Subject: Talking pocket robot for next year's range

Hello,

We need a pocket voice-recording toy robot for children from three years up. It listens for a few seconds, says the words back in a funny voice, lights up its face and dances about on the table. It sells at shop tills and hangs from school bags, so it is a cheap product and cost matters at every step. We plan 200,000 a year, in three body colours from the same tools.

With its arms down it must fit our blister of 60 mm wide, 65 mm deep and 95 mm high. It should weigh no more than 80 g with its cell. It runs on one AAA cell (IEC R03, 10.5 x 44.5 mm, 1.5 V), which we already pack. Parents change the cell, and a cell put in backwards must do no harm. A loop of 1 mm cord has to go on at the top.

On a smooth table it should run at 0.1 m/s or more on a fresh cell, and be able to turn. With the cell in, it must stand on a surface tilted by 8 degrees in any direction, and not fall over when it starts, stops or backs into a wall. When the cell gets weak, voice and light should outlast the driving. Children pose the arms by hand, all the way round, and the arms stay where they are put.

It has to pass the toy rules: a tool to reach the cell, drops from 0.9 m, and a 67 N pull on anything a child can grip, after which nothing sharp may be exposed.

We mould and assemble small plastic toys. Our moulding machines are single-shot, one material and colour per tool, and assembly is by hand with screwdrivers and small bench presses.

Regards,
Product manager, small toys

---

## What the brief turns into

- **Cell:** 44.5 mm long; with spring and contacts its bay is 49.1 mm. This decides the layout.
- **Drop:** 0.064 kg × 9.81 × 0.9 m = 0.57 J. If floor and shell give 4 mm together, the peak is 2 × 0.57 / 0.004 ≈ 280 N. The 4 mm is an assumption.
- **Mass:** the green shells, base and door are estimated at 27 g with 1.5 mm walls. Walls of 2.5 mm would add 18 g and take the robot from 64 to 82 g, over the limit. So 1.5 mm it is.
- **Single-shot moulding:** each colour is its own piece. Only the four green pieces change between versions.

## Where the cell goes

| Cell | Result |
|---|---|
| Across the body | 49.1 + two walls 3.0 + two arms 8.2 = 60.3 mm, over the 60 before any clearance |
| Front to back | fits, but runs through the place of the board or the drive |
| Upright in the back | chosen: the front stays free for face and board, and the weight moves behind the wheels |

The contacts lie sunk in 5.8 mm grooves in the end walls. Only the plus nub, 3.7 mm wide, reaches in; the flat minus end, drawn 9.5 mm wide, cannot, so a reversed cell makes no circuit. The door hooks in below and closes with a captive M2 screw and nut.

## One motor that can also steer

| Drive | Result |
|---|---|
| Two motors | steers both ways, but needs a second motor, gear train and bridge |
| One motor, solid axle | cheapest, but cannot turn |
| One motor, one-way clutch in the right wheel | chosen: forward both wheels drive; in reverse the right wheel stands and the robot swings round it |

The price is that it turns only while reversing, always round the same wheel.

The clutch is a pawl that floats across a square hub between three ramps. In reverse something must hold the loose wheel. A 0.3 mm spring fork pinches a 5.6 mm drum from above and below with 0.8 N: 2 × 0.3 × 0.8 N × 2.8 mm = 1.3 mN m. The roller's side slip asks about 0.5. Because the fork pinches across the axle, end play does not change its grip.

## Drive figures

Three spur stages, 8:30, 8:30 and 9:32, give 50:1. The motor gives 0.11 mN m at 0.2 A; at an estimated 73% efficiency the axle gets 0.11 × 50 × 0.73 = 4 mN m. Brake and rolling take 2, and the hardest ramp, a full reversal at 0.7 m/s², takes 0.064 × 0.7 × 11.25 = 0.5 more for the robot's mass, the rotor's own inertia not counted. That counts 50² = 2,500-fold at the axle, so it must be added from the motor maker's figure before the ramp is fixed. At an estimated 5,100 rpm the axle turns at 102 rpm, and a 22.5 mm tyre runs at 0.12 m/s.

The steel axle runs in two moulded tubes of the gearbox, which walls in both shells carry close to the wheels.

## Staying on its feet

A 5.4 mm roller under the back is the third foot, 18.7 mm behind the axle. The robot leans back by 5°. The weight lies an estimated 38 mm up and 7.8 mm behind the axle: atan(7.8/38) = 11.6° before it tips forward. Standing upright it would have only 5.4 mm and 8.0°, nothing to spare over the 8° asked.

Braking tips it at 9.81 × 7.8/38 = 2 m/s². The controller therefore ramps each start, stop and reversal over 0.35 s, which keeps even a full reversal at 0.24/0.35 = 0.7 m/s². A bumper 7 mm above the floor meets a wall 2.5 mm before the battery hump does, so the push stays low.

## A face that lights and takes the fall

The domed window is the foremost point, so a fall on the face lands there. It is trapped behind the hood and rests on a black baffle, whose three lugs are clamped under the main board's screws. Four LEDs on the board shine through a white diffuser and the baffle's openings. A T of walls in the baffle largely parts the light of eyes and mouth.

## Arms that stay put

A 5 mm peg on each arm turns in a hole that the two shells form between them, with a 6.6 mm flange inside. A greased O-ring, 1 mm thick in a 0.85 mm gap, is squeezed by 15%. It should hold about 4 mN m, where the arm's weight asks 0.1.

The 67 N pull is the weak spot. Outward at the hand it puts 67 × 20 mm / 9.1 mm³ = 147 MPa on the neck (6.5 × 2.9 mm, even taken as a full rectangle), far over what ABS bears. A thicker neck only moves the break to the peg: 67 × 22 / 12.1 = 122 MPa. In ABS the slim arm would bend or break, and a break could leave a sharp stump. Both arms are therefore moulded in tough, flexible polyurethane (TPU), which bends into line with the pull and then bears only 67 / (6.5 × 2.9 × 0.88) = 4.0 MPa, the 0.88 being for the neck's rounding; TPU tears only above 20 MPa. The arms must pass the pull before release: whether the flange holds and the O-ring still grips on the softer peg has to be tested.

## One cell for voice, light and motor

A step-up converter takes 0.22 W at full sound and light; the motor takes 0.2 A directly. Cell, fuse, spring and leads make about 0.65 Ω, so a fresh cell leaves 1.5 − 0.65 × (0.2 + 0.22/1.26) = 1.26 V. Under 0.9 V the controller stops the motor only.

The slide switch breaks the converter's feed, so it carries about 0.25 A and not the motor's current. A 0.75 A resettable fuse guards the whole. Leads are 28 AWG with keyed plugs, and none crosses a joint.

## Pieces and processes

At 200,000 a year every plastic piece earns its mould.

| Pieces | Material | Process and what it asks |
|---|---|---|
| Shells, base, door | ABS | moulded; both shells part at the seam, 1° draft outside |
| Headband, button, slider, wheels, clutch cover | ABS | moulded; side cores for the headband's cord tunnel and screw holes |
| Arms | TPU | moulded; side cores behind the flanges of their pegs |
| Window / diffuser / baffle | PC / PS / ABS | moulded; window tool polished |
| Gear case and cover | ABS | moulded; pin holes and axle bore in the tool |
| Gears | acetal and PA6 in turn | moulded; unlike plastics run together |
| Clutch hub / pawl / roller | PA6 / acetal / acetal | moulded |
| Tyres / microphone boot | TPE / silicone | moulded; the tyre strips off a bead on the core |
| Axle, roller pin | steel C10C, nickel | cold headed, knurled |
| Brake fork / contacts | stainless 301 / DC01, nickel | stamped; the fork also formed |
| Cell spring | spring steel, nickel | coiled |
| Two boards | FR4 | etched and populated |

Bought: motor, cell, wire, gear pins, speaker, microphone, switches, plugs and sockets, O-rings, screws, nut and the door screw's retaining washer.

## Assembly and service

1. Build the gearbox, press on both wheels, and slide it into the base with the drum between the fork's legs.
2. Lay the front shell on its face. Put in window, baffle with diffuser, microphone and main board, and drive three screws.
3. Add the base, speaker and arms.
4. Plug in the leads, close the rear shell, set the headband on and drive four screws, of which the upper two also hold the headband.
5. Put in the cell and close the door.

The same four screws open the robot for repair. The leads are long enough to lay the back aside while plugged in.

## Check against the brief

| Target | Verdict |
|---|---|
| Listens, repeats in a funny voice, lights up | microphone and speaker are provided and four LEDs have their places; memory for a few seconds and the voice software aren't in the model yet |
| 60 × 65 × 95 mm, arms down | met: 53 × 56 × 85 |
| 80 g | met on estimate: 64 g; to be weighed |
| One AAA cell, safe if reversed, tool to open | met |
| 1 mm cord | fits the 1.6 mm high tunnel; pull to be tested |
| 0.1 m/s, able to turn | 0.12 m/s calculated, to be tested; turns only in reverse |
| 8° tilt | about 11° estimated at the weakest side with both arms held forward, to be tested; without cell and door only about 6° |
| Starts, stops, walls | 0.7 against 2 m/s²; wall to be tested |
| Voice and light outlast driving | provided for by the 0.9 V cut-off; to be tested |
| Arms turn fully and stay | full turn met, but the raised arm clears the ear by only 0.5 mm, about 0.35 when pushed in; friction to be tested |
| 0.9 m drop | to be tested |
| 67 N pull | the arm's neck bears it by calculation, 4.0 against 20 MPa; that the flange holds and nothing sharp is left is to be tested, as are wheels, tyres and ears |
| Three colours, same tools | met |
| Assembly with screwdrivers and bench presses | missed: the clutch cover is welded ultrasonically, leads and cell spring are soldered, and diffuser, speaker and door nut are glued. Either the welded and soldered units come in finished, the rear shell with its contacts and leads among them, or you add the equipment; the speaker has to be glued on your line in any case. Your answer is needed |
| Cheap | not costed; pieces, tools and assembly time have to be priced before release |

Moves are timed, with no encoder, so the dance drifts as the cell weakens.

design.py (build123d, millimetres) builds the pieces and their assembly, and ends with product, the parts list, where each made piece names the folder of its shop programs. Its other words: bodies: what moves as one, the first standing still; joins: how the copies of a body hold; joints: a tree, each at 0 in the pose drawn; stops: copies that meet at the end of a range; couples: gears, screws, belts and cables; followers: pushed along until they touch; rolls: how it runs on the floor; cables: drawn only; order: each copy with the way it comes from, and how far; show: about six seconds of the product at work; along: threaded on before the wire is fixed; pushed: stays until it is moved on; bends: pressed aside as the other moves; yearly: how many are made in a year; spec: the ratings, loads, sizes and flows of such a product; turn: leaves its place by turning; drives: what moves each axis. Part 1 of 2:

FILE: design.py
"""Pocket voice-recording toy robot. It faces -y; its left is +x. It is drawn upright, with the shells' seam at y = 0, and stands leaning back."""

import functools
import math
from bisect import bisect
from itertools import accumulate

from build123d import *


FRONT, REAR = -1, 1
BOTH = (1, -1)
WALL, RIB = 1.5, 1.0
DRAFT, RIB_DRAFT = 1.0, 0.6
GAP = 0.05
LEAN = 5  # backward about the axle, onto the roller: the weight then falls 8 mm behind the wheels

# Trunk and head: (z, half width) of the seam, and each shell's (depth, fullness) at those heights
SEAM = [(5, 15.5), (12, 18.3), (17, 19.9), (23, 21), (29, 21.1), (36, 20.5), (43, 20.3), (49, 21), (55, 22.2), (61, 22.7)]
TRUNK = {
    FRONT: [(6.8, 3), (12.6, 2.6), (15.6, 2.2), (18.1, 2), (19.2, 2), (19.5, 1.9), (19.5, 1.9), (20.6, 1.9), (22.2, 2), (22.8, 2)],
    REAR: [(25.5, 3.4), (26.8, 3.8), (27.2, 4.4), (27.3, 5.2), (27.3, 5.4), (27.3, 4.7), (27.3, 3.6), (27.3, 2.8), (27.3, 2.6), (27.2, 2.6)],
}
HEAD_Z, HEAD_R = SEAM[-1]
CROWN = {FRONT: 3.5, REAR: 1.65}  # how square the skull is from the side
CROWN_ANGLES = (10, 20, 30, 40, 48, 55, 62, 68, 73, 78, 82, 85)
SKIRT_Z, FLOOR = 7.5, 1.2
LIP_FROM_Z, LIP_H, LIP_T = 29, 0.8, 0.7

# Fenders: (x, top), and each shell's (depth, fullness) there
FENDER = [(5.5, 15), (7, 18), (9, 21.5), (12, 24.8), (16, 26.8), (20, 27.1), (22.5, 26.6), (24, 25.5), (25.5, 23.5)]
FENDER_DEPTH = {
    FRONT: [(6.5, 2.4), (10.5, 2.4), (13.8, 2.5), (16.2, 2.7), (17, 2.9), (17.1, 2.9), (16.7, 2.8), (15.2, 2.5), (12.8, 2.3)],
    REAR: [(6.5, 2.4), (10.5, 2.4), (13.8, 2.4), (15.5, 2.4), (16.2, 2.4), (16.3, 2.4), (15.9, 2.4), (14.9, 2.3), (12.8, 2.3)],
}
FENDER_X, FENDER_LEAN = 24.9, 0.045
FENDER_ROOT_R, FENDER_EDGE_R = 1.2, 2  # the blends into the trunk and over the outer edge
ARCH = [(11.3, 5), (11.1, 12), (9.4, 16.7), (5.5, 19.5), (0, 20.4)]  # y, z
LAMP_X, LAMP_Y, LAMP_Z, LAMP_W, LAMP_H = 17.4, -14.9, 22.5, 2.8, 1.4  # the bump on each fender

# Chest and flank
BIB = [(11.5, 50), (12.2, 45), (11.2, 41), (9.9, 36), (9.2, 30.5), (9.2, 26), (10, 22.3), (13.5, 17)]  # x, z of the raised panel's edge
BIB_H = 0.3
DIAMOND_Z, DIAMOND_PITCH, DIAMOND_BAR, DIAMOND = 37, 1.2, 0.6, (4.8, 7.4, 10, 7.4, 4.8)
VENT_PITCH, VENT_W, VENTS = 3.5, 0.9, (4.9, 6.9, 6.9, 5.4)  # half lengths of the speaker's slots, from the top

# Face: a spheroid window behind a raised hood
FACE_Z, LENS_Y, LENS_R, LENS_H = 61.4, -6.8, 18.5, 22
HOOD = [  # every 15 degrees from the top: radius of the opening, depth of the crest, then radius and depth of flank and crease
    (13.5, 22.5, 17.4, 20.6, 19.4, 17.4), (14.6, 21.6, 17.5, 20.1, 19.3, 16.8), (15.6, 20.2, 17.9, 18.6, 19.1, 15.6),
    (16, 18.9, 18.2, 17.1, 18.9, 14.4), (15.8, 18.3, 18, 16.6, 18.6, 13.6), (15.4, 18.2, 17.8, 16.5, 18.4, 13.2),
    (15.1, 18.3, 17.7, 16.5, 18.4, 13.2), (15.1, 18.6, 17.7, 16.7, 18.5, 13.3), (15.3, 19, 17.8, 17.1, 18.8, 13.7),
    (15.4, 19.7, 17.9, 18.1, 19.2, 14.8), (15.4, 20.6, 17.8, 19.5, 19, 16.9), (15.2, 21.5, 17.6, 20.9, 18.7, 18.7),
    (15.1, 21.8, 17.5, 21.4, 18.6, 19.5),
]
HOOD_STEP = 15
BROW_Z, BROW_W, BROW_H, BROW_SLANT, BROW_DEPTH = 78.4, 7, 2.2, 70, 0.5
SEAT_R, SEAT_TOP = 16.8, 76.7  # the flat on top clocks window and baffle
WINDOW_R, WINDOW_T, MASK_T, DIFFUSER_T = 16.5, 1.2, 1.0, 1.0
EYE_X, EYE_Z, EYE_RX, EYE_RZ, EYE_LINE, EYE_BRIDGE = 5.8, 65.9, 4, 4.4, 0.9, 0.7
SMILE = [(0, 54), (5, 54), (6, 56.6), (5.6, 56.6), (4.4, 55.1), (0, 55.1)]  # x, z
BAFFLE_BACK, SHELF_Z, SHELF_W, DIVIDER_TOP = -9.3, 59, 18, 70
LUG_SLOPE = (16.2, 18.2)  # between these radii the lower lugs rise from the rim to the board, clear of its chips
DIFFUSER_R, DIFFUSER_BACK = 13.4, -16

# Main board, upright behind the face
BOARD_Y, BOARD_T, SPACER_H = -6.4, 1.0, 3
BOARD = [(12.4, 39.5), (12.4, 52), (14.5, 54), (14.5, 67), (9, 74), (3, 76), (3, 81.4)]  # x, z
BOARD_SCREWS = [(8.6, 42.4), (-8.6, 42.4), (0, 78.8)]
LEDS = [(EYE_X, EYE_Z), (-EYE_X, EYE_Z), (3, 55), (-3, 55)]
SOCKETS = {"cell": (-9.5, 62, 2), "motor": (-8.5, 53, 2), "speaker": (8, 57, 2), "microphone": (0, 46, 2), "link": (0, 62, 4)}  # x, z, ways
SOCKET_H, SOCKET_D, MATED_H, PIN_PITCH = 4.25, 2.9, 6.3, 1.0  # JST SH, top entry

# Screws
SCREW_D, PILOT_D, CLEAR_D, BOSS_D = 2, 1.6, 2.2, 4.2
LONG_SCREW, SHORT_SCREW, FORK_SCREW, DOOR_SCREW = 8, 6, 4, 5
LOW_SCREW, HIGH_SCREW = (14.9, 29.8), (15.5, 72.2)  # x, z of the pairs that close the shell
WELL_D, WELL_FLOOR = 4.2, 1.6

# Headband
BAND_W, BAND_T, BAND_R = 8.4, 1.1, 0.6
PANEL_W, PANEL_Y = 23.8, 11.4
PANEL_GROOVES = (9.9, 11)
STRAP_X, STRAP_Y, STRAP_W, STRAP_L = 2.9, -0.5, 4, 3.4
STRAP_FLOOR, TUNNEL_H = 81.6, 1.7  # the strap's pocket is closed below, and turns the cord up again
BRIDGE_W = 2 * STRAP_X - STRAP_W
EAR_AT, EAR_TILT = (19.1, 1.2, 73.5), 26  # the raised arm passes 0.5 outside the ear
EAR = [(-5, 8.3, 9.7), (-3.5, 8.2, 9.6), (-2.2, 8, 9.4), (-1.3, 7.9, 9.2), (-0.6, 7.7, 9), (0, 7.4, 8.6), (0.5, 6.8, 7.8), (0.9, 5.9, 6.5), (1.1, 5, 5.2)]  # height, half width, half length
EAR_CAP_R, EAR_CAP_H = 5.4, 1.8
EAR_LUG_T = 1.3
NOTCH_W, NOTCH_Y = 21.8, {FRONT: 3.4, REAR: 10.4}  # under the headband

# Button and power slider, in the headband's panel
CONTROL_X, CONTROL_Y, CONTROL_W, CONTROL_L = 5.6, 7, 6.2, 3.6
COLLAR_Z, CAP_TOP, CAP_FLANGE, CAP_SLOPE = 78, 82.6, 1.0, (0.25, 0.36)
SLIDE_TRAVEL, KEY_TRAVEL = 2, 0.2
CAP_PLAY = 0.3  # over the flanges and at both ends of the slider, so that the headband never presses or stops a switch
CAP_Z = COLLAR_Z - CAP_PLAY
TACT_W, TACT_H = 4.5, 3.8
SLIDE_L, SLIDE_W, SLIDE_H, SLIDE_PITCH, KNOB, KNOB_H = 8.5, 3.7, 3.5, 2.5, 1.5, 3
KEY_BOARD_Z = CAP_Z - CAP_FLANGE - TACT_H  # its top face
KEY_BOARD_W, KEY_BOARD_Y, KEY_SCREW = 21.2, (-2, 10.1), (7.6, 1.2)
LINK_PADS = [(x, 1.2) for x in (-3, -1, 1, 3)]

# Arms: along the arm from its pivot, front edge, back edge, thickness, fullness
SHOULDER_X, SHOULDER_Z, SHOULDER_TILT = 23.1, 58.3, 2.5
ARM = [(-30.7, -1, 0.8, 0.8, 2), (-30, -2.8, 3, 2.1, 2.2), (-27.7, -4.6, 5.4, 3.3, 2.5), (-24.5, -5.2, 6.9, 3.9, 2.6), (-22.6, -5.3, 7.4, 4.1, 2.6),
       (-21.8, -6.4, 7.5, 4.1, 2.6), (-21, -7.6, 7.6, 4.1, 2.6), (-19.6, -7.9, 7.8, 4.1, 2.6), (-18, -7.1, 7.8, 4.1, 2.6), (-15.5, -5.1, 7.6, 3.9, 2.5),
       (-11, -2.9, 6.7, 3.6, 2.5), (-6, -2.3, 5.2, 3.2, 2.7), (-2, -2.8, 3.7, 2.9, 3), (0, -3, 3.1, 2.9, 3), (1.6, -2.6, 2.6, 2.6, 2.8),
       (2.7, -1.5, 1.5, 1.7, 2.4), (3.1, -0.6, 0.6, 0.7, 2)]
ARM_CREST = 0.15  # it follows the back edge, so that the thumb swells from the front only
PALM = [(-28.4, -1, 1, 0.5, 2), (-27, -3, 3.6, 1.6, 2.3), (-24, -3.9, 5.4, 2.5, 2.4), (-20, -5, 6.1, 2.6, 2.3), (-17, -3.4, 5.6, 2.1, 2.1),
        (-15, 0, 3, 0.5, 2)]  # the hollow of the hand; the neck above it is solid
PIVOT_RING_D, PIVOT_RING_W, PIVOT_RING_Z = 3.9, 0.45, 2.3
PEG_D, PEG_PLAY, PEG_COLLAR, PEG_ROOT, PEG_FLANGE_T = 5, 0.12, 0.45, 0.3, 1.1
# A greased O-ring on the peg, squeezed by 15% as the shells close round it, holds 4 mN m; the arm's weight asks 0.1
CORD, GLAND_D, GLAND_W, GLAND_FLOOR, GLAND_FLARE = 1, 6.7, 1.3, 1.8, 23
PEG_L, PEG_FLANGE_D = GLAND_FLOOR + GLAND_W, GLAND_D - 0.1
PEG_PAD_X, PEG_PAD_H = 19.2, 9.4

# Wheels
WHEEL_D, WHEEL_W, WHEEL_X, HUB_D, HUB_CROWN = 22.5, 5.3, 16.9, 14, 0.5
AXLE_Z = WHEEL_D / 2
TYRE_EDGE, TREADS, TREAD_W, TREAD_DEPTH = 2, 48, 0.6, 0.3
BEAD_H, BEAD_W, TYRE_TIGHT = 0.6, 1.6, 0.4
# The axle steps down from the gear's seat to its ends, so that no knurl meets a bore on its way in
AXLE_D, AXLE_END_D, AXLE_L, AXLE_TIP, AXLE_RUN = 2.4, 2, 42.4, 0.3, 2.5
GEAR_SEAT_D, COLLAR_D, COLLAR_T = 2.7, 3.4, 0.8
ABS_TIGHT, NYLON_TIGHT = 0.02, 0.05  # of the bores on its knurls
# One-way clutch in the right wheel: a pawl that floats across the hub, between three ramps
RAMPS, RAMP_LOW, RAMP_MID, RAMP_HIGH = 3, 4.1, 5, 5.2
PAWL_R, PAWL_T, PAWL_FLOAT = 4.45, 1.7, 0.55
DRIVER_W, DRIVER_R, CLUTCH_COVER_D, CLUTCH_COVER_T, CLUTCH_DEPTH = 3.6, 0.4, 12.2, 1.1, 3.1
JOURNAL_D, CLUTCH_PLAY, GATE_FLAT = 3.5, 0.1, 0.25  # the wheel turns on both ends of the hub
HUB_OUT = 0.6  # of both hubs, toward the gear case
DRUM_D, DRUM_H = 5.6, 1.9
FORK_X, FORK_W, FORK_T, FORK_R, FORK_Y = -15.75, 1.2, 0.3, 1.2, (-1.5, 9.7)  # y of the lower leg's tip and of the bends
FORK_FREE, FLARE_Y, FLARE_ANGLE, FLARE_L = 5, -0.3, 45, 1  # at rest each bend is 5 degrees further shut; the lower leg is drawn at rest
FOOT_AT, FOOT_W, FOOT_R = (-11.2, 8.5), 4.2, 0.3
ROLLER_Y, ROLLER_D, ROLLER_W, ROLLER_PIN_D, ROLLER_PIN_L, CHEEK_T = 19.4, 5.4, 4.6, 1.5, 8, 1.5
ROLLER_Z = AXLE_Z + (ROLLER_D / 2 - AXLE_Z) / math.cos(math.radians(LEAN)) + ROLLER_Y * math.tan(math.radians(LEAN))

# Gear train, 8:30, 8:30 and 9:32, 50 to 1; teeth, pins and axle bearings get silicone grease before the cover goes on
MODULE, SHIFT, BACKLASH = 0.4, 0.4, 0.04
MOTOR_TEETH, FIRST_TEETH, SECOND_TEETH, OUTPUT_TEETH = 8, (30, 8), (30, 9), 32
SECOND_WAY, FIRST_WAY, MOTOR_WAY = 120, 66, -34  # from each shaft to the next, from +y toward +z
GEAR_PIN_D, GEAR_PIN_L, GEAR_BORE, PINION_BORE, END_PLAY = 1, 10, 1.12, 0.99, 0.2
PIN_TIGHT = 0.01  # steel pins stretch their holes in ABS by 1%
CASE_X, COVER_X, CASE_T, CASE_WALL = 1.5, 10.3, 1.2, 1.0
PINION_X, FIRST_X, SECOND_X, OUTPUT_X = (2.6, 5), (3.1, 4.7, 7.3), (5.3, 6.9, 10.1), (7.4, 10.1)
CASE_SCREWS = [(9.2, 12.5), (-9.8, 25.8)]  # y, z
TUBE_D, COVER_TUBE_X, CASE_TUBE_X = 4.6, WHEEL_X - HUB_OUT - 0.15, WHEEL_X - DRUM_H - 0.1
MOTOR_D, MOTOR_FLATS, MOTOR_L, MOTOR_POCKET, MOTOR_TAG = 12, 10, 15, 10, 3.8  # N20 can

# Base
BASE_W, BASE_Y, TAIL_W, TAIL_Y, BASE_PLAY = 32.4, (-7.9, 12.2), 19, 22.2, 0.15
WHEEL_WALL_X, WHEEL_WALL_T, WHEEL_WALL_TOP, WHEEL_OPENING_Y = 15, 1.1, 23, WHEEL_D / 2 + 1.1
NICHE_X, NICHE_TOP = 14.7, 15.8  # the right wall steps in for the brake
FRONT_TAB, REAR_TAB = ((13.2, -11.7), 2.8, -10.8), ((5.2, -5.2), 3.6, 24)  # x of both, width, y of the tip

# Bumper under the battery door: backing into a wall, the robot meets it 7 mm above the floor and is not tipped over
BUMPER_W, BUMPER_Y, BUMPER_Z, BUMPER_T, BUMPER_R = 26, 35.8, 10.2, 2.2, 5

# Speaker and microphone
SPEAKER_D, SPEAKER_RIM, SPEAKER_H, SPEAKER_AT = 20, 1.6, 3.6, (15.6, 3, 45.1)
SOUND_HOLE_D, CHAMBER_H = 17, 17.6
MIC_D, MIC_H, BOOT_D, BOOT_H, BOOT_Y, BOOT_POCKET = 6, 2.7, 10.6, 3.7, -17, 10.25

# Battery bay for an IEC R03 (AAA) cell, 10.5 x 44.5
CELL_D, CELL_L, BAY_W, BAY_Y, BAY_Z, BAY_WALL = 10.3, 44.3, 11.2, 15.1, 13.5, 1.2
CONTACT_T, CONTACT_H, CONTACT_R, TAG_W, TAG_L, TAG_HOLE = 0.3, 9.5, 0.2, 2.4, 3.8, 1
SPRING_D, SPRING_WIRE, SPRING_FITTED, SPRING_FREE = 3.8, 0.4, 4.2, 6.8  # it bears inside the 4.3 of the minus pole that IEC 60086-2 promises
GROOVE_W, GROOVE_DEPTH = 5.8, 0.8  # the contacts lie sunk in the end walls: only the plus nub reaches in, so a reversed cell gives no current
PINCH_W, PINCH_L, PINCH_Y, PINCH_Z = 19, 12, 18, 54.6  # room for two fingertips at the plus end, down past the middle of the cell
BAY_L = CELL_L + SPRING_FITTED + 2 * CONTACT_T
CELL_Y = BAY_Y + CELL_D / 2 + 0.1
PACK_W, PACK_Y, PACK_Z = 22.8, 27.8, (8.6, 72.5)
DOOR_W, DOOR_Z, DOOR_PLAY, DOOR_SCREW_Z, DOOR_BOSS_D, DOOR_BOSS_H = 19.8, (11.9, 71), 0.15, 67, 6.4, 1.2
TONGUE_W, TONGUE_L, TONGUE_T = 5, 1.7, 1.1
NUT_AF, NUT_H = 4, 1.6  # ISO 4032 M2
RETAINER_D, RETAINER_T = 4.5, 0.3  # keeps the screw in the door
DOOR_Y = PACK_Y - WALL
DOOR_SEAT_Y = DOOR_Y - DOOR_BOSS_H - RETAINER_T
NUT_Y = DOOR_SEAT_Y - 1.2


def step(start, length, angle):
    return (start[0] + length * math.cos(math.radians(angle)), start[1] + length * math.sin(math.radians(angle)))


AXLE = (0, AXLE_Z)
SECOND = step(AXLE, MODULE * (OUTPUT_TEETH + SECOND_TEETH[1]) / 2, SECOND_WAY)
FIRST = step(SECOND, MODULE * (SECOND_TEETH[0] + FIRST_TEETH[1]) / 2, FIRST_WAY)
MOTOR = step(FIRST, MODULE * (FIRST_TEETH[0] + MOTOR_TEETH) / 2, MOTOR_WAY)
SPACER_Y = BOARD_Y - BOARD_T - SPACER_H
ROLLER = (ROLLER_Y, ROLLER_Z)


# ---------------------------------------------------------------- drawing aids


def at_y(y):
    """A sketch plane with x and z as its axes; it looks forward."""
    return Plane.XZ.offset(-y)


def facing(point, way, x_way=None):
    return (Plane(point, x_way, way) if x_way else Plane(point, z_dir=way)).location


def mirrored(points):
    """A closed outline from the points of its +x half."""
    return [*points, *[(-x, y) for x, y in reversed(points) if x]]


def turned(*profile):
    """A solid of revolution about z from (radius, z) corners."""
    return Solid.revolve(Face(Wire.make_polygon([(r, 0, z) for r, z in profile])), 360, Axis.Z)


def bore(d, depth, draft=RIB_DRAFT, lead=0.3):
    """A cored hole from z = 0 down, with a lead-in."""
    r = d / 2
    return turned((0, 0), (r + lead, 0), (r, -lead), (r - (depth - lead) * math.tan(math.radians(draft)), -depth), (0, -depth))


def belt(circles):
    """The taut outline round circles (centre, radius), given anticlockwise."""
    ways = [math.degrees(math.atan2(q[1] - p[1], q[0] - p[0]) - math.acos((r - s) / math.dist(p, q))) for (p, r), (q, s) in zip(circles, circles[1:] + circles[:1])]
    edges = []
    for k, (centre, r) in enumerate(circles):
        arrive, leave = ways[k - 1], ways[k]
        following, s = circles[(k + 1) % len(circles)]
        edges.append(Edge.make_three_point_arc(step(centre, r, arrive), step(centre, r, arrive + (leave - arrive) % 360 / 2), step(centre, r, leave)))
        edges.append(Edge.make_line(step(centre, r, leave), step(following, s, leave)))
    return Face(Wire(edges))


def even(rows, count):
    """Rows at even steps, on curves through the given ones that never overshoot."""
    steps = [math.dist(a[:4], b[:4]) for a, b in zip(rows, rows[1:])]
    rates = [[(v - u) / h for u, v in zip(a, b)] for a, b, h in zip(rows, rows[1:], steps)]
    slopes = [rates[0], *([2 * p * q / (p + q) if p * q > 0 else 0 for p, q in zip(a, b)] for a, b in zip(rates, rates[1:])), rates[-1]]
    run, out = [0, *accumulate(steps)], []
    for i in range(count):
        s = i * run[-1] / (count - 1)
        k = min(bisect(run, s), len(steps)) - 1
        t, h = (s - run[k]) / steps[k], steps[k]
        out.append([(1 + 2 * t) * (1 - t) ** 2 * a + t * (1 - t) ** 2 * h * p + t * t * (3 - 2 * t) * b + t * t * (t - 1) * h * q
                    for a, b, p, q in zip(rows[k], rows[k + 1], slopes[k], slopes[k + 1])])
    return out


def inset(rows, wall):
    """Rows that lie one wall inside the given ones."""
    out = []
    for k, row in enumerate(rows):
        a, b = rows[max(k - 1, 0)], rows[min(k + 1, len(rows) - 1)]
        out.append((row[0], *(row[i] + way * wall * math.hypot(1, (b[i] - a[i]) / (b[0] - a[0])) for i, way in ((1, 1), (2, -1), (3, -1))), row[4]))
    return out


def arch(z, x0, x1, high, full, slope, mid):
    """Half a section from x0 over its crest at mid to x1; fullness 2 is an ellipse, 6 nearly square. Its sides lean in by slope."""
    lean, fine = min(slope * abs(high), (x1 - x0) / 4), []
    for k in range(201):
        cos, rise = math.cos(k * math.pi / 200), math.sin(k * math.pi / 200) ** (2 / full) if 0 < k < 200 else 0
        half = x1 - mid if cos > 0 else mid - x0
        fine.append(Vector(mid + (half - lean * rise) * math.copysign(abs(cos) ** (2 / full), cos), high * rise, z))
    run = [0, *accumulate((b - a).length for a, b in zip(fine, fine[1:]))]
    spots = [(bisect(run, s := run[-1] * k / 12) - 1, s) for k in range(1, 12)]
    points = [fine[0], *(fine[i] + (fine[i + 1] - fine[i]) * ((s - run[i]) / (run[i + 1] - run[i])) for i, s in spots), fine[-1]]
    ways = [Vector(-lean, way * high, 0).normalized() * (run[-1] / 12) for way in BOTH]
    return Wire([Edge.make_spline(points, ways, parameters=list(range(13)), scale=False), Edge.make_line(fine[-1], fine[0])])


def half_body(rows, side, count, at=Plane.XY, crest=None):
    """A smooth, drafted solid on one side of y = 0, lofted along z through rows (z, x0, x1, depth, fullness). Its crest is midway, or at that share of x1."""
    rows, wires = even(rows, count), []
    for k, (z, x0, x1, depth, full) in enumerate(rows):
        a, b = rows[max(k - 1, 0)], rows[min(k + 1, count - 1)]
        steep = min(math.hypot(1, max(abs(b[1] - a[1]), abs(b[2] - a[2])) / (b[0] - a[0])), 4)
        wires.append(at * arch(z, x0, x1, side * depth, full, math.tan(math.radians(DRAFT)) * steep, crest * x1 if crest else (x0 + x1) / 2))
    return Solid.make_loft(wires)


# ---------------------------------------------------------------- the skin


@functools.cache
def trunk(side, wall=0):
    """Head and trunk on one side of the seam, one wall inside the skin."""
    rows = inset([(z, -half, half, *section) for (z, half), section in zip(SEAM, TRUNK[side])], wall)[:-1]
    (depth, full), r = TRUNK[side][-1], HEAD_R - wall
    for angle in (0, *CROWN_ANGLES):
        half, rise = step((0, 0), 1, angle)
        rows.append((HEAD_Z + r * rise, -r * half, r * half, (depth - wall) * (1 - rise ** CROWN[side]) ** (1 / CROWN[side]), 2 + (full - 2) * half**2))
    return half_body(rows, side, 32)


@functools.cache
def fender(side, wall=0):
    rows = inset([(x, AXLE_Z - top, top - AXLE_Z, *section) for (x, top), section in zip(FENDER, FENDER_DEPTH[side])], wall)
    body = half_body(rows, side, 16, Plane((0, 0, AXLE_Z), (0, 0, -1), (1, 0, 0)))
    return body.split(Plane((FENDER_X - wall, 0, SKIRT_Z), z_dir=(1, side * math.tan(math.radians(DRAFT)), FENDER_LEAN)), Keep.BOTTOM)


def floor_z(y):
    """The top of the shells' floor, which rises from the seam by its draft."""
    return SKIRT_Z + FLOOR + abs(y) * math.tan(math.radians(RIB_DRAFT))


@functools.cache
def hull(side, wall=0):
    """Trunk and both fenders, cut off at the skirt."""
    with BuildPart() as part:
        add([trunk(side, wall), fender(side, wall), fender(side, wall).mirror(Plane.YZ)])
        split(bisect_by=Plane((0, 0, SKIRT_Z + wall * FLOOR / WALL), z_dir=(0, -side * math.tan(math.radians(RIB_DRAFT)), 1)))
    return part.part


def skin(side):
    """The hull, with its fenders blended in."""
    with BuildPart() as part:
        add(hull(side))
        for radius, outer in ((FENDER_ROOT_R, False), (FENDER_EDGE_R, True)):
            creases = [edge for edge in part.edges() if abs((edge @ 0.5).Y) > 1 and (edge @ 0.5).Z > SKIRT_Z + WALL and abs((edge @ 0.5).X) > 3]
            fillet([edge for edge in creases if (abs((edge @ 0.5).X) > HEAD_R) == outer], radius)
    return part.part


def round_face(angle, r, y):
    return Vector(r * math.sin(math.radians(angle)), y, FACE_Z + r * math.cos(math.radians(angle)))


def hood_row(angle):
    return HOOD[abs((angle + 180) % 360 - 180) // HOOD_STEP]


@functools.cache
def hood():
    """The raised rim round the face, lofted from the chin all the way round."""
    wires = []
    for angle in range(-180, 180, HOOD_STEP):
        r, crest, flank_r, flank, crease_r, crease = hood_row(angle)
        edge = round_face(angle, r, 0)
        y = LENS_Y - LENS_R * math.sqrt(1 - (edge.X / LENS_R) ** 2 - ((edge.Z - FACE_Z) / LENS_H) ** 2)
        corners = ((r, y + 0.6), (r + GAP, y - 0.2), (r + 1.1, -crest), (flank_r, -flank), (crease_r, -crease), (crease_r + 0.1, 1.5 - crease))
        points, back = [round_face(angle, *corner) for corner in corners], round_face(angle, r, 2 - crease)
        wires.append(Wire([Edge.make_spline(points, parameters=[0, 0.8, 2.2, 4.4, 7.4, 8.9]), Edge.make_line(points[-1], back), Edge.make_line(back, points[0])]))
    return Solid.make_loft([*wires, wires[0]])


def face_opening():
    points = [round_face(angle, hood_row(angle)[0] + 0.5, -30) for angle in range(0, 360, HOOD_STEP)]
    return Solid.extrude(Face(Wire([Edge.make_spline(points, periodic=True)])), (0, 19, 0))


@functools.cache
def lens(depth):
    """The front half of the face's spheroid, that far under the window's seat."""
    with BuildPart() as part:
        Sphere(LENS_R - depth, arc_size3=180, rotation=(0, 0, 180), align=None)
        scale(by=(1, 1, (LENS_H - depth) / (LENS_R - depth)), about=(0, 0, 0))
    return Pos(0, LENS_Y, FACE_Z) * part.part


def face_disc(less, back):
    """The outline of the window's seat, from y = back forward."""
    with BuildPart() as part:
        with BuildSketch(at_y(back)):
            with Locations((0, FACE_Z)):
                Circle(SEAT_R - less)
            split(bisect_by=Plane.XZ.offset(less - SEAT_TOP))
        extrude(amount=18, taper=RIB_DRAFT)
    return part.part


# ---------------------------------------------------------------- shells


@functools.cache
def notches(side):
    """What is open toward the seam: arches, floor, vents, shoulder holes and the way for the headband."""
    with BuildPart() as part:
        with BuildSketch(Plane.YZ.offset(BASE_W / 2 + 4)):
            with BuildLine():
                Spline(mirrored(ARCH))
                Line(ARCH[0], mirrored(ARCH)[-1])
            make_face()
        mirror(extrude(amount=12), Plane.YZ)
        with BuildSketch(Plane.XY.offset(-20)):
            x, wheel_y = BASE_W / 2 + BASE_PLAY, WHEEL_OPENING_Y
            if side == FRONT:
                edge = [(x + 0.1, BASE_Y[0] - BASE_PLAY), (x + 0.2, -wheel_y), (FENDER_X - WALL - 0.2, -wheel_y), (FENDER_X - WALL, 1)]
            else:
                edge = [(TAIL_W / 2 - 2, TAIL_Y + BASE_PLAY), (TAIL_W / 2 + BASE_PLAY, TAIL_Y - 2), (TAIL_W / 2 + 0.3, wheel_y), (FENDER_X - WALL - 0.2, wheel_y), (FENDER_X - WALL, -1)]
            Polygon(*mirrored(edge)[::-side], align=None)
        extrude(amount=20 + floor_z(TAIL_Y) + GAP)
        with BuildSketch(Plane.YZ.offset(SPEAKER_AT[0] + RIB + 0.5)):
            for k, half in enumerate(VENTS):
                tip, z = SPEAKER_AT[1] + side * half, SPEAKER_AT[2] + (1.5 - k) * VENT_PITCH
                add(belt([((tip - side * VENT_W / 2, z), VENT_W / 2 - GAP), ((-2 * side, z), VENT_W / 2 + 0.08)]))
        extrude(amount=12, dir=(1, 0, 0))
        with BuildSketch(Plane.XY.offset(COLLAR_Z - 2)):
            corner = [(NOTCH_W / 2 - 1, side * NOTCH_Y[side]), (NOTCH_W / 2, side * (NOTCH_Y[side] - 1)), (NOTCH_W / 2 + 0.15, -2 * side)]
            Polygon(*mirrored(corner)[::-side], align=None)
        extrude(amount=15)
        with Locations(*[shoulder(hand) * Rot(0, 90, 0) for hand in BOTH]):
            Cylinder((PEG_D + PEG_PLAY) / 2, 10)
        # the O-ring's gland flares toward the seam, so that the shell wedges the ring in and cannot pinch it
        flare = belt([((0, 0), GLAND_D / 2), ((-side * GLAND_D / 2, 0), GLAND_D / 2 * (1 + math.sin(math.radians(GLAND_FLARE))))])
        for hand in BOTH:
            extrude(shoulder(hand) * Plane.YZ.offset(-hand * GLAND_FLOOR).location * flare, 2 * GLAND_W, (-hand, 0, math.tan(math.radians(SHOULDER_TILT))))
    return part.part


def shoulder(hand):
    return Pos(hand * SHOULDER_X, 0, SHOULDER_Z) * Rot(0, hand * SHOULDER_TILT, 0)


def ear_lugs(play):
    """The outline of the two lugs that hang from the ears, through which the upper screws pass."""
    x, z = HIGH_SCREW
    return [belt([((hand * x, z), BOSS_D / 2 + play), ((hand * x, z + 10), BOSS_D / 2 + 0.1 + play)]) for hand in BOTH]


def seam_face(side, wall, low):
    """The trunk's section at the seam, above z = low."""
    return trunk(side, wall).faces().filter_by(Plane.XZ)[0].split(Plane.XY.offset(low))


def speaker_seat(side):
    """A wall that the speaker's rim lies on, closed to the skin above and below, so that the cone's front sounds only through the vents; two ribs hold the rim on it."""
    x, y, z = SPEAKER_AT
    seat = x + (SPEAKER_D / 2 + side * y) * math.tan(math.radians(RIB_DRAFT))
    left = (Align.MIN, Align.CENTER)
    with BuildPart() as part:
        with BuildSketch(at_y(0)):
            with Locations(*[(x - SPEAKER_RIM - 1.3, z + hand * VENT_PITCH) for hand in BOTH]):
                Rectangle(SPEAKER_RIM + 1.8, RIB, align=left)
        extrude(amount=-side * 27, taper=-RIB_DRAFT)
        with BuildSketch(Plane.YZ.offset(x - SPEAKER_RIM - GAP)):
            with Locations((y, z)):
                Circle(SPEAKER_D / 2 + 0.1)
        extrude(amount=SPEAKER_H, mode=Mode.SUBTRACT)
        with BuildSketch(at_y(0)):
            with Locations((seat, z)):
                Rectangle(8, CHAMBER_H + 2 * RIB, align=left)
            with Locations((seat + RIB, z)):
                Rectangle(8, CHAMBER_H, align=left, mode=Mode.SUBTRACT)
        extrude(amount=-side * 27, taper=-RIB_DRAFT)
        with BuildSketch(Plane.YZ.offset(x)):
            with Locations((y, z)):
                Circle(SOUND_HOLE_D / 2)
                if side == REAR:
                    Rectangle(2 * y, SOUND_HOLE_D, align=(Align.MAX, Align.CENTER))
        extrude(amount=SPEAKER_H, both=True, mode=Mode.SUBTRACT)
    return part.part


def shoulder_pads(more=0):
    with BuildSketch(at_y(0)) as sketch:
        with Locations(*[(hand * (PEG_PAD_X + 2.5), SHOULDER_Z) for hand in BOTH]):
            Rectangle(5, PEG_PAD_H + 2 * more)
    return sketch.sketch


def fittings_of_both(side):
    """Shoulder pads, the walls that bear the axle's tubes, and the speaker's seat."""
    inner, outer, top = WHEEL_WALL_X, WHEEL_WALL_X + WHEEL_WALL_T, WHEEL_WALL_TOP
    with BuildPart() as part:
        extrude(shoulder_pads(), -side * 27, taper=-RIB_DRAFT)
        with BuildSketch(at_y(0)):
            Polygon((inner, SKIRT_Z), (outer, SKIRT_Z), (outer, top), (inner, top), align=None)
            Polygon((-NICHE_X, SKIRT_Z), (RIB - NICHE_X, SKIRT_Z), (RIB - NICHE_X, NICHE_TOP + 0.9), (-inner, NICHE_TOP + 0.9), (-inner, top), (-outer, top),
                    (-outer, NICHE_TOP), (-NICHE_X, NICHE_TOP), align=None)
        extrude(amount=-side * 27, taper=-RIB_DRAFT)
        with BuildSketch(Plane.YZ):
            with Locations(AXLE):
                Circle(TUBE_D / 2 + 0.08)
        extrude(amount=WHEEL_X, both=True, mode=Mode.SUBTRACT)
        add(speaker_seat(side))
    return part.part


def drive_envelope():
    """Gear case and motor pocket with a little play, for the ribs that hold them down."""
    with BuildPart() as part:
        with BuildSketch(Plane.YZ):
            add(case_outline(0.1))
        extrude(amount=COVER_X)
        with BuildSketch(Plane.YZ):
            with Locations(MOTOR):
                Circle(MOTOR_D / 2 + CASE_T + 0.1)
        extrude(amount=-MOTOR_POCKET)
    return part.part


def tab_top(tab):
    return floor_z(tab[2]) + GAP + FLOOR


def front_fittings():
    with BuildPart() as part:
        # rib over the gear case, ribs over the base's tabs
        with BuildSketch(at_y(-3)):
            with Locations((COVER_X - 1.8, FIRST[1] + 5.5)):
                Rectangle(RIB, 7.5)
        extrude(amount=17, taper=-RIB_DRAFT)
        add(drive_envelope(), mode=Mode.SUBTRACT)
        with BuildSketch(at_y(BASE_Y[0] - 0.6)):
            with Locations(*[(x, tab_top(FRONT_TAB) + 1.5 + GAP) for x in FRONT_TAB[0]]):
                Rectangle(RIB, 3)
        extrude(amount=10, taper=-RIB_DRAFT)
        # bosses of the closing screws; the upper pair joins the wall
        with BuildSketch(at_y(0)):
            for hand in BOTH:
                with Locations((hand * LOW_SCREW[0], LOW_SCREW[1])):
                    Circle(BOSS_D / 2)
                    with Locations((hand * 4, 0)):
                        Rectangle(6, RIB)
                with Locations((hand * (HIGH_SCREW[0] + 2), HIGH_SCREW[1] + 1.4)):
                    SlotCenterToCenter(2 * math.hypot(2, 1.4), BOSS_D - 0.4, rotation=hand * math.degrees(math.atan2(1.4, 2)))
        extrude(amount=19, taper=-RIB_DRAFT)
        # bosses of the main board
        with BuildSketch(at_y(SPACER_Y)):
            with Locations(*BOARD_SCREWS[:2]):
                Circle(BOSS_D / 2)
            with Locations((0, BOARD_SCREWS[2][1] + 2)):
                SlotCenterToCenter(4, BOSS_D - 0.4, rotation=90)
        extrude(amount=11, taper=-RIB_DRAFT)
        # a pad that shuts the mouth of the strap's tunnel
        with BuildSketch(at_y(-2)):
            with Locations((0, STRAP_FLOOR - GAP)):
                Rectangle(BRIDGE_W + 1, TUNNEL_H, align=(Align.CENTER, Align.MIN))
        extrude(amount=10, taper=-RIB_DRAFT)
        # the microphone's pocket
        with BuildSketch(at_y(BOOT_Y + BOOT_H)):
            with Locations((0, DIAMOND_Z)):
                Circle(BOOT_POCKET / 2 + RIB)
        extrude(amount=7, taper=-RIB_DRAFT)
        with Locations(facing((0, BOOT_Y + BOOT_H, DIAMOND_Z), (0, 1, 0))):
            add(bore(BOOT_POCKET, 8), mode=Mode.SUBTRACT)
        add(fittings_of_both(FRONT))
    return part.part


def make_front_shell():
    with BuildPart() as bib:
        with BuildSketch(at_y(-6)):
            with BuildLine():
                Spline(BIB)
                Polyline(BIB[-1], (BIB[-1][0], 0), (0, 0), (0, BIB[0][1]), BIB[0])
            make_face()
            mirror(about=Plane.YZ)
        extrude(amount=20, dir=(0, -1, 0))
        add(trunk(FRONT, -BIB_H), mode=Mode.INTERSECT)
        split(bisect_by=Plane((0, 0, SKIRT_Z), z_dir=(0, math.tan(math.radians(RIB_DRAFT)), 1)))
    with BuildPart() as brow:
        with BuildSketch(at_y(-17)):
            with Locations((0, BROW_Z)):
                recess = Trapezoid(BROW_W, BROW_H, BROW_SLANT, rotation=180)
            fillet(recess.vertices(), 0.6)
        extrude(amount=7)
        add(Pos(0, BROW_DEPTH, 0) * hood(), mode=Mode.SUBTRACT)
        split(bisect_by=at_y(-18.5))
    with BuildPart() as lamps:
        with BuildSketch(at_y(LAMP_Y)):
            with Locations(*[(hand * LAMP_X, LAMP_Z) for hand in BOTH]):
                RectangleRounded(LAMP_W, LAMP_H, 0.5)
        extrude(amount=-4.5, taper=-14)
        fillet(lamps.edges().group_by(Axis.Y)[0], 0.3)
    with BuildPart() as room:
        add(hull(FRONT, WALL))
        add(front_fittings(), mode=Mode.SUBTRACT)
    with BuildPart() as lip:
        extrude(seam_face(FRONT, WALL - LIP_T, LIP_FROM_Z), LIP_H, (0, 1, 0))
        extrude(seam_face(FRONT, WALL, LIP_FROM_Z - 1), LIP_H, (0, 1, 0), mode=Mode.SUBTRACT)
        extrude([at_y(0) * lug for lug in ear_lugs(1.5)], LIP_H, (0, 1, 0), mode=Mode.SUBTRACT)
        extrude(shoulder_pads(0.4), LIP_H, (0, 1, 0), mode=Mode.SUBTRACT)
    with BuildPart() as part:
        add(skin(FRONT))
        add(bib.part)
        add(face_opening(), mode=Mode.SUBTRACT)
        add(hood())
        add(brow.part, mode=Mode.SUBTRACT)
        add(lamps.part)
        add(lens(0) & face_disc(0, BAFFLE_BACK), mode=Mode.SUBTRACT)
        add(room.part, mode=Mode.SUBTRACT)
        add(lip.part)
        add(notches(FRONT), mode=Mode.SUBTRACT)
        # the microphone's diamond of bars
        with BuildSketch(at_y(BOOT_Y)):
            for k, length in enumerate(DIAMOND):
                with Locations((0, DIAMOND_Z + (k - 2) * DIAMOND_PITCH)):
                    RectangleRounded(length, DIAMOND_BAR, 0.1)
        extrude(amount=4, mode=Mode.SUBTRACT)
        for (x, z), depth in ((LOW_SCREW, 10), (HIGH_SCREW, 8)):
            with Locations(*[facing((hand * x, 0, z), (0, 1, 0)) for hand in BOTH]):
                add(bore(PILOT_D, depth), mode=Mode.SUBTRACT)
        with Locations(*[facing((x, SPACER_Y, z), (0, 1, 0)) for x, z in BOARD_SCREWS]):
            add(bore(PILOT_D, 5.4), mode=Mode.SUBTRACT)
    return part.part


def closing_screws():
    """x and z of each, and the y at which its well in the rear shell ends."""
    return [(hand * x, y, z) for (x, z), y in ((LOW_SCREW, 0), (HIGH_SCREW, EAR_LUG_T)) for hand in BOTH]


def hatch(width, low, high):
    """The outline of the battery door and of the hump round it: round on top."""
    return belt([((width / 2 - 2, low + 2), 2), ((0, high - width / 2), width / 2), ((2 - width / 2, low + 2), 2)])


def bay(more=0):
    with BuildPart() as part:
        with BuildSketch(at_y(BAY_Y - more)):
            with Locations((0, BAY_Z + BAY_L / 2)):
                Rectangle(BAY_W + 2 * more, BAY_L + 2 * (more or -GROOVE_DEPTH))
                Rectangle(GROOVE_W, BAY_L)
        extrude(amount=-15, taper=-RIB_DRAFT)
        with BuildSketch(at_y(PINCH_Y - more)):
            with Locations((0, PINCH_Z)):
                RectangleRounded(PINCH_W + 2 * more, PINCH_L + 2 * more, 1 + more)
        extrude(amount=-12, taper=-RIB_DRAFT)
    return part.part


def screw_wells(more=0):
    r, deep = WELL_D / 2 + more, 30
    well = turned((0, -more), (r, -more), (r + deep * math.tan(math.radians(RIB_DRAFT)), deep), (0, deep))
    return [facing((x, y + WELL_FLOOR, z), (0, 1, 0)) * well for x, y, z in closing_screws()]


def tongue_slot():
    """The room for the door's tongue, under the lower rim of the hump."""
    with BuildPart() as part:
        with Locations((0, DOOR_Y, DOOR_Z[0] - DOOR_PLAY)):
            Box(TONGUE_W + 0.4, 4, TONGUE_L + 0.1, align=(Align.CENTER, Align.MAX, Align.MAX))
    return part.part


def rear_fittings():
    with BuildPart() as part:
        # ribs over gear case and motor, ribs over the base's tabs
        for hand, tip, high in ((1, 2, 9), (-1, MOTOR[0], 6)):
            with BuildSketch(at_y(tip)):
                with Locations((hand * (BAY_W + RIB) / 2, FIRST[1] + high / 2)):
                    Rectangle(RIB, high)
            extrude(amount=tip - BAY_Y + 0.5, taper=-RIB_DRAFT)
        add(drive_envelope(), mode=Mode.SUBTRACT)
        with BuildSketch(at_y(TAIL_Y - 1.5)):
            with Locations(*[(x, tab_top(REAR_TAB) + 1.5 + GAP) for x in REAR_TAB[0]]):
                Rectangle(RIB, 3)
        extrude(amount=-7, taper=-RIB_DRAFT)
        # walls of the bay, the door's seat, the nut's block
        add(bay(BAY_WALL))
        with BuildSketch(at_y(DOOR_Y - BAY_WALL)):
            add(hatch(PACK_W, DOOR_Z[0] - 0.1, PACK_Z[1]))
        extrude(amount=-3)
        with BuildSketch(at_y(NUT_Y - NUT_H - 0.3)):
            with Locations((0, DOOR_SCREW_Z)):
                Rectangle(DOOR_BOSS_D + 2, 10)
        extrude(amount=-4, taper=-RIB_DRAFT)
        # wells of the closing screws
        for x, y, z in closing_screws():
            with BuildSketch(at_y(y)):
                with Locations((x, z)):
                    Circle(WELL_D / 2 + RIB)
            extrude(amount=-28, taper=-RIB_DRAFT)
        add(fittings_of_both(REAR))
    return part.part


def bumper():
    with BuildPart() as part:
        with BuildSketch(at_y(BUMPER_Y)):
            with Locations((0, BUMPER_Z)):
                Rectangle(BUMPER_W, BUMPER_T)
        extrude(amount=BUMPER_Y - TAIL_Y + 1, taper=-DRAFT)
        fillet(part.edges().group_by(Axis.Y)[-1].filter_by(Axis.Z), BUMPER_R)
        fillet([edge for edge in part.edges() if edge.center().Y > TAIL_Y and abs(edge.center().Z - BUMPER_Z) > BUMPER_T / 4], 0.7)
    return part.part


def make_rear_shell():
    with BuildPart() as hump:
        with BuildSketch(at_y(PACK_Y)):
            add(hatch(PACK_W, *PACK_Z))
        extrude(amount=8, taper=-DRAFT)
        fillet(hump.edges().group_by(Axis.Y)[-1], 0.5)
    with BuildPart() as room:
        add(hull(REAR, WALL))
        with BuildSketch(at_y(DOOR_Y - BAY_WALL)):
            add(hatch(PACK_W - 2 * WALL, HEAD_Z - 10, PACK_Z[1] - WALL))
        extrude(amount=6, taper=-DRAFT)
        add(rear_fittings(), mode=Mode.SUBTRACT)
    with BuildPart() as rebate:
        extrude(seam_face(REAR, WALL - LIP_T - 0.1, LIP_FROM_Z - 0.2), LIP_H + 0.1, (0, 1, 0))
        extrude(seam_face(REAR, WALL + 0.1, LIP_FROM_Z - 1), LIP_H + 0.1, (0, 1, 0), mode=Mode.SUBTRACT)
        extrude(shoulder_pads(0.2), LIP_H + 0.1, (0, 1, 0), mode=Mode.SUBTRACT)
        extrude([at_y(0) * lug for lug in ear_lugs(0.15)], EAR_LUG_T, (0, 1, 0))
    with BuildPart() as part:
        add(skin(REAR))
        add(hump.part)
        add(bumper())
        add(room.part, mode=Mode.SUBTRACT)
        add(rebate.part, mode=Mode.SUBTRACT)
        add(notches(REAR), mode=Mode.SUBTRACT)
        add(screw_wells(), mode=Mode.SUBTRACT)
        add(bay(), mode=Mode.SUBTRACT)
        with BuildSketch(at_y(DOOR_Y)):
            add(hatch(DOOR_W + 2 * DOOR_PLAY, DOOR_Z[0] - DOOR_PLAY, DOOR_Z[1] + DOOR_PLAY))
        extrude(amount=-2, taper=-DRAFT, mode=Mode.SUBTRACT)
        with BuildSketch(at_y(DOOR_SEAT_Y)):
            with Locations((0, DOOR_SCREW_Z)):
                Circle(DOOR_BOSS_D / 2 + DOOR_PLAY)
        extrude(amount=-2, mode=Mode.SUBTRACT)
        with BuildSketch(at_y(DOOR_Y - DOOR_BOSS_H)):
            with Locations((0, (DOOR_Z[0] + BAY_Z) / 2)):
                Rectangle(TONGUE_W + 0.4, BAY_Z - DOOR_Z[0] + 2 * DOOR_PLAY)
        extrude(amount=-2, mode=Mode.SUBTRACT)
        add(tongue_slot(), mode=Mode.SUBTRACT)
        with BuildSketch(at_y(NUT_Y)):
            with Locations((0, DOOR_SCREW_Z)):
                RegularPolygon(NUT_AF / 2 + 0.06, 6, major_radius=False)
        extrude(amount=NUT_H + 1, mode=Mode.SUBTRACT)
        with BuildSketch(at_y(NUT_Y)):
            with Locations((0, DOOR_SCREW_Z)):
                Circle(CLEAR_D / 2)
        extrude(amount=-2, mode=Mode.SUBTRACT)
        with BuildSketch(at_y(0)):
            with Locations(*[(x, z) for x, _, z in closing_screws()]):
                Circle(CLEAR_D / 2)
        extrude(amount=-EAR_LUG_T - WELL_FLOOR, mode=Mode.SUBTRACT)
        # windows for the contacts' tags
        with BuildSketch(at_y(BAY_Y)):
            with Locations((0, BAY_Z + BAY_L / 2)):
                with GridLocations(0, BAY_L - 1, 1, 2):
                    Rectangle(TAG_W + 0.4, 1)
        extrude(amount=BAY_WALL, mode=Mode.SUBTRACT)
    return part.part


def make_battery_door():
    with BuildPart() as part:
        with BuildSketch(at_y(DOOR_Y)):
            add(hatch(DOOR_W, *DOOR_Z))
        extrude(amount=-WALL, taper=3)
        fillet(part.edges().group_by(Axis.Y)[-1], 0.3)
        with BuildSketch(at_y(DOOR_Y)):
            with Locations((0, DOOR_SCREW_Z)):
                Circle(DOOR_BOSS_D / 2)
        extrude(amount=DOOR_BOSS_H, taper=3)
        with BuildSketch(Plane.YZ):
            under, tip = DOOR_Y - TONGUE_T, DOOR_Z[0] - TONGUE_L
            Polygon((under, tip), (DOOR_Y - 0.4, tip), (DOOR_Y, tip + 0.6), (DOOR_Y, BAY_Z - 0.1), (under, BAY_Z - 0.1), align=None)
        extrude(amount=TONGUE_W / 2, both=True)
        with Locations(facing((0, PACK_Y, DOOR_SCREW_Z), (0, 1, 0))):
            CounterBoreHole(CLEAR_D / 2, WELL_D / 2 + 0.05, WELL_FLOOR)
    return part.part

def make_base():
    x = BASE_W / 2
    with BuildPart() as part:
        with BuildSketch(Plane.XY.offset(floor_z(0))):
            Polygon(*mirrored([(x, BASE_Y[0]), (x, BASE_Y[1]), (TAIL_W / 2 + 0.1, BASE_Y[1]), (TAIL_W / 2, TAIL_Y - 2), (TAIL_W / 2 - 2.1, TAIL_Y)]), align=None)
            with Locations(((CASE_X + COVER_X + CASE_T) / 2, 0)):
                Rectangle(COVER_X + CASE_T - CASE_X + 0.2, 2 * 8.9, mode=Mode.SUBTRACT)  # the gear case sits in this window
            with Locations((-NICHE_X, 0)):
                Rectangle(x, 2 * TAIL_Y, align=(Align.MAX, Align.CENTER), mode=Mode.SUBTRACT)
            with Locations((FORK_X, FOOT_AT[1])):
                Rectangle(2 * (FOOT_AT[0] - FORK_X) - FOOT_W + 0.4, FORK_W + 1, mode=Mode.SUBTRACT)  # the neck of the brake fork is free to twist
        extrude(amount=-FLOOR)
        # sunk seat and boss for the foot of the brake fork
        with BuildSketch(Plane.XY.offset(SKIRT_Z)):
            with Locations(FOOT_AT):
                Circle(BOSS_D / 2 - 0.25)
        extrude(amount=FLOOR - FORK_SCREW - 0.5, taper=RIB_DRAFT)
        with BuildSketch(Plane.XY.offset(floor_z(0))):
            with Locations(FOOT_AT):
                RectangleRounded(FOOT_W + 0.15, FOOT_W + 0.15, FOOT_R)
        extrude(amount=-FORK_T, mode=Mode.SUBTRACT)
        with Locations((*FOOT_AT, FORK_Z)):
            add(bore(PILOT_D, FORK_SCREW + 1, lead=0.2), mode=Mode.SUBTRACT)
        # tabs that lie on the shells' floors
        for tab, edge in ((FRONT_TAB, BASE_Y[0]), (REAR_TAB, TAIL_Y)):
            out, top = math.copysign(1, edge), tab_top(tab)
            for middle in tab[0]:
                with BuildSketch(Plane.YZ.offset(middle)):
                    corners = [(edge - out * 1.5, floor_z(0)), (edge, floor_z(0)), (edge, top - FLOOR), (tab[2], top - FLOOR), (tab[2], top - 0.4), (tab[2] - out * 0.4, top), (edge - out * 1.5, top)]
                    Polygon(*corners[::int(out)], align=None)
                extrude(amount=tab[1] / 2, both=True)
        # the roller's fork
        with BuildPart() as fork:
            with BuildSketch(Plane.XY.offset(SKIRT_Z)):
                with Locations(*[(hand * (ROLLER_PIN_L - CHEEK_T) / 2, ROLLER_Y) for hand in BOTH]):
                    Rectangle(CHEEK_T, ROLLER_D)
            extrude(amount=-SKIRT_Z, taper=RIB_DRAFT)
            with BuildSketch(Plane.YZ):
                add(belt([(ROLLER, 2), ((ROLLER_Y, SKIRT_Z), 2.5)]))
                with Locations(ROLLER):
                    Circle(ROLLER_PIN_D * (1 - PIN_TIGHT) / 2, mode=Mode.SUBTRACT)
            extrude(amount=ROLLER_PIN_L, both=True, mode=Mode.INTERSECT)
    return part.part


# ---------------------------------------------------------------- face


def window_cone():
    """A cone from the middle of the spheroid: it cuts the window's edge square to its faces."""
    across = WINDOW_R / math.sqrt(LENS_R**2 - WINDOW_R**2)
    high = WINDOW_R / LENS_R / math.sqrt(1 - (WINDOW_R / LENS_H) ** 2)
    with BuildPart() as part:
        for depth in (1, 2 * LENS_R):
            with BuildSketch(at_y(LENS_Y - depth)):
                with Locations((0, FACE_Z)):
                    Ellipse(across * depth, high * depth)
        loft()
    return part.part


def make_face_window():
    with BuildPart() as part:
        add(lens(GAP))
        add(lens(GAP + WINDOW_T), mode=Mode.SUBTRACT)
        add(window_cone(), mode=Mode.INTERSECT)
        add(face_disc(0.1, BAFFLE_BACK), mode=Mode.INTERSECT)
    return part.part


def features(less):
    """Split-ring eyes and smile, as prisms."""
    with BuildPart() as part:
        with BuildSketch(at_y(-12)):
            with Locations(*[(hand * EYE_X, EYE_Z) for hand in BOTH]):
                Ellipse(EYE_RX - less, EYE_RZ - less)
                Ellipse(EYE_RX - EYE_LINE + less, EYE_RZ - EYE_LINE + less, mode=Mode.SUBTRACT)
                Rectangle(2 * EYE_RX + 1, EYE_BRIDGE + 2 * less, mode=Mode.SUBTRACT)
            smile = Polygon(*mirrored(SMILE[1:-1]), align=None, mode=Mode.PRIVATE)
            add(offset(smile, -less, kind=Kind.INTERSECTION, mode=Mode.PRIVATE) if less else smile)
        extrude(amount=15)
    return part.part


def dividers(more=0):
    """The T of walls that parts the light of the two eyes and the mouth."""
    with BuildPart() as part:
        with BuildSketch(at_y(BAFFLE_BACK)):
            with Locations((0, SHELF_Z)):
                Rectangle(SHELF_W + 2 * more, RIB + 2 * more)
                Rectangle(RIB + 2 * more, DIVIDER_TOP - SHELF_Z + more, align=(Align.CENTER, Align.MIN))
        extrude(amount=16, taper=-RIB_DRAFT)
    return part.part


MASK_DEPTH = 2 * GAP + WINDOW_T


def make_baffle():
    with BuildPart() as room:
        add(lens(MASK_DEPTH + MASK_T))
        add(face_disc(0.1 + RIB, BAFFLE_BACK), mode=Mode.INTERSECT)
        add(dividers(), mode=Mode.SUBTRACT)
    with BuildPart() as part:
        add(lens(MASK_DEPTH))
        add(face_disc(0.1, BAFFLE_BACK), mode=Mode.INTERSECT)
        # three lugs, as deep as the spacers, carry a knock on the face from the rim to the screws
        with BuildSketch(at_y(SPACER_Y)):
            for x, z in BOARD_SCREWS[:2]:
                root = step((0, FACE_Z), SEAT_R + 0.6, math.degrees(math.atan2(z - FACE_Z, x)))
                add(belt([((x, z), BOSS_D / 2), (root, BOSS_D / 2 - 0.2)]))
        extrude(amount=-SPACER_H)
        with Locations(facing((0, BAFFLE_BACK, FACE_Z), (0, 1, 0))):
            Cone(*LUG_SLOPE, SPACER_Y + SPACER_H - BAFFLE_BACK, align=(Align.CENTER, Align.CENTER, Align.MIN), mode=Mode.SUBTRACT)
        with BuildSketch(at_y(SPACER_Y)):
            add(belt([(BOARD_SCREWS[2], BOSS_D / 2), ((0, SEAT_TOP + 0.8), BOSS_D / 2 - 0.2)]))
        extrude(amount=-SPACER_H)
        add(room.part, mode=Mode.SUBTRACT)
        add(features(0), mode=Mode.SUBTRACT)
        with Locations(*[facing((x, SPACER_Y, z), (0, 1, 0)) for x, z in BOARD_SCREWS]):
            Cylinder(CLEAR_D / 2, 2 * SPACER_H, mode=Mode.SUBTRACT)
    return part.part


def make_diffuser():
    depth = MASK_DEPTH + MASK_T + GAP
    with BuildPart() as part:
        add(features(0.08))
        add(lens(MASK_DEPTH + GAP), mode=Mode.INTERSECT)
        add(lens(depth))
        add(lens(depth + DIFFUSER_T), mode=Mode.SUBTRACT)
        with BuildSketch(at_y(DIFFUSER_BACK)):
            with Locations((0, FACE_Z)):
                Circle(DIFFUSER_R)
        extrude(amount=12, mode=Mode.INTERSECT)
        add(dividers(0.08), mode=Mode.SUBTRACT)
    return part.part


# ---------------------------------------------------------------- headband, controls, arms


def ear_plane(hand=1):
    x, z = step((0, 0), 1, EAR_TILT)
    return Plane((hand * EAR_AT[0], *EAR_AT[1:]), (0, 1, 0), (hand * x, 0, z))


def ear():
    with BuildPart() as part:
        for height, across, along in EAR:
            with BuildSketch(ear_plane().offset(height)):
                Ellipse(across, along)
        loft()
        with BuildPart(mode=Mode.PRIVATE) as cap:
            with BuildSketch(Plane.XZ) as section:
                with BuildLine():
                    Polyline((EAR_CAP_R - 0.4, EAR_CAP_H - 0.4), (EAR_CAP_R + 0.6, 0), (0, 0), (0, EAR_CAP_H))
                    TangentArc((0, EAR_CAP_H), (EAR_CAP_R - 0.4, EAR_CAP_H - 0.4), tangent=(1, 0))
                make_face()
                fillet(section.vertices().sort_by(Axis.X)[-2], 1)
            revolve()
        add(ear_plane() * cap.part)
    return part.part


@functools.cache
def head(wall):
    return trunk(FRONT, wall).fuse(trunk(REAR, wall))


def control_openings(grow=0):
    with BuildSketch() as sketch:
        with Locations(*[(hand * CONTROL_X, CONTROL_Y) for hand in BOTH]):
            RectangleRounded(CONTROL_W + 2 * grow, CONTROL_L + 2 * grow, 0.6 + grow)
    return sketch.sketch


def strap_tunnel(length):
    """The way under the bridge, which a side core forms from the front."""
    with BuildPart() as part:
        with BuildSketch(at_y(STRAP_Y + STRAP_L / 2 - 0.15)):
            with Locations((0, STRAP_FLOOR + TUNNEL_H / 2 + GAP)):
                Rectangle(BRIDGE_W + 0.3, TUNNEL_H - 2 * GAP)
        extrude(amount=length, taper=-RIB_DRAFT)
    return part.part


def strap_holes():
    """Two holes, square at the bridge and round at their outer ends, where the floor rises."""
    tip, deep = STRAP_X + STRAP_W / 2, 5
    with BuildPart() as part:
        with BuildSketch(Plane.XY.offset(STRAP_FLOOR + deep)):
            with Locations((STRAP_X, STRAP_Y)):
                hole = Rectangle(STRAP_W, STRAP_L)
            fillet(hole.vertices().group_by(Axis.X)[-1], STRAP_L / 2 - 0.2)
        extrude(amount=-deep, taper=RIB_DRAFT)
        split(bisect_by=Plane((tip - TUNNEL_H, 0, STRAP_FLOOR), z_dir=(-1, 0, 1)))
        mirror(about=Plane.YZ)
    return part.part


def make_headband():
    with BuildPart() as under:
        with BuildSketch(Plane.XY.offset(COLLAR_Z)):
            add(control_openings(RIB))
        extrude(amount=7, taper=-RIB_DRAFT)
        with BuildSketch(Plane.XY.offset(STRAP_FLOOR - RIB)):
            with Locations((0, STRAP_Y)):
                RectangleRounded(2 * STRAP_X + STRAP_W + 2 * RIB, STRAP_L + 2 * RIB, 2)
        extrude(amount=5, taper=-RIB_DRAFT)
        with BuildSketch(Plane.XY.offset(KEY_BOARD_Z)):
            with Locations(*[(hand * KEY_SCREW[0], KEY_SCREW[1]) for hand in BOTH]):
                Circle(BOSS_D / 2 - 0.1)
        extrude(amount=12, taper=-RIB_DRAFT)
        with BuildPart() as lugs:
            with BuildSketch(Plane.XY.offset(HIGH_SCREW[1] + BOSS_D / 2)):
                with Locations((0, EAR_LUG_T / 2)):
                    Rectangle(2 * HEAD_R, EAR_LUG_T)
            extrude(amount=8)
            extrude(lugs.faces().sort_by(Axis.Z)[0], BOSS_D + 1, taper=RIB_DRAFT)
            extrude([at_y(0) * lug for lug in ear_lugs(0)], 2, both=True, mode=Mode.INTERSECT)
    with BuildPart() as grooves:
        with BuildSketch(Plane.XY.offset(COLLAR_Z - 2)):
            with Locations(*[(hand * x, CONTROL_Y) for x in PANEL_GROOVES for hand in BOTH]):
                SlotOverall(CONTROL_L + 1, 0.5, rotation=90)
        extrude(amount=10)
        add(trunk(REAR, 0.25 - GAP - BAND_T), mode=Mode.SUBTRACT)
    with BuildPart() as part:
        with BuildSketch(Plane.XY.offset(EAR_AT[2])):
            Rectangle(2 * HIGH_SCREW[0], BAND_W)
            with Locations((0, PANEL_Y / 2)):
                RectangleRounded(PANEL_W, PANEL_Y, 2.5)
        extrude(amount=15)
        add(head(-GAP - BAND_T), mode=Mode.INTERSECT)
        rims = [edge for edge in part.edges() if edge.geom_type != GeomType.LINE and min((edge @ 0).Z, (edge @ 1).Z) > EAR_AT[2] + 1]
        fillet([edge for edge in rims if abs(edge.center().Y) > 1 and abs(edge.center().X) < HIGH_SCREW[0] - 0.1], BAND_R)
        add([left := ear(), left.mirror(Plane.YZ)])
        add(head(-GAP), mode=Mode.SUBTRACT)
        add(under.part & head(-GAP - BAND_T / 2))
        add(grooves.part, mode=Mode.SUBTRACT)
        with BuildSketch(Plane.XY.offset(COLLAR_Z)):
            add(control_openings())
        extrude(amount=8, taper=RIB_DRAFT, mode=Mode.SUBTRACT)
        add([strap_holes(), strap_tunnel(STRAP_L + RIB + 0.2)], mode=Mode.SUBTRACT)
        with Locations(*[facing((hand * KEY_SCREW[0], KEY_SCREW[1], KEY_BOARD_Z), (0, 0, -1)) for hand in BOTH]):
            add(bore(PILOT_D, 8), mode=Mode.SUBTRACT)
        with Locations(*[facing((hand * HIGH_SCREW[0], 0, HIGH_SCREW[1]), (0, 1, 0)) for hand in BOTH]):
            Cylinder(CLEAR_D / 2, 2 * EAR_LUG_T + 1, mode=Mode.SUBTRACT)
    return part.part


def cap_top(hand, rise):
    """The slope of the head over a control, in the cap's own frame."""
    return Plane((0, 0, CAP_TOP - CAP_Z + rise), (1, 0, -hand * CAP_SLOPE[0]), (hand * CAP_SLOPE[0], CAP_SLOPE[1], 1))
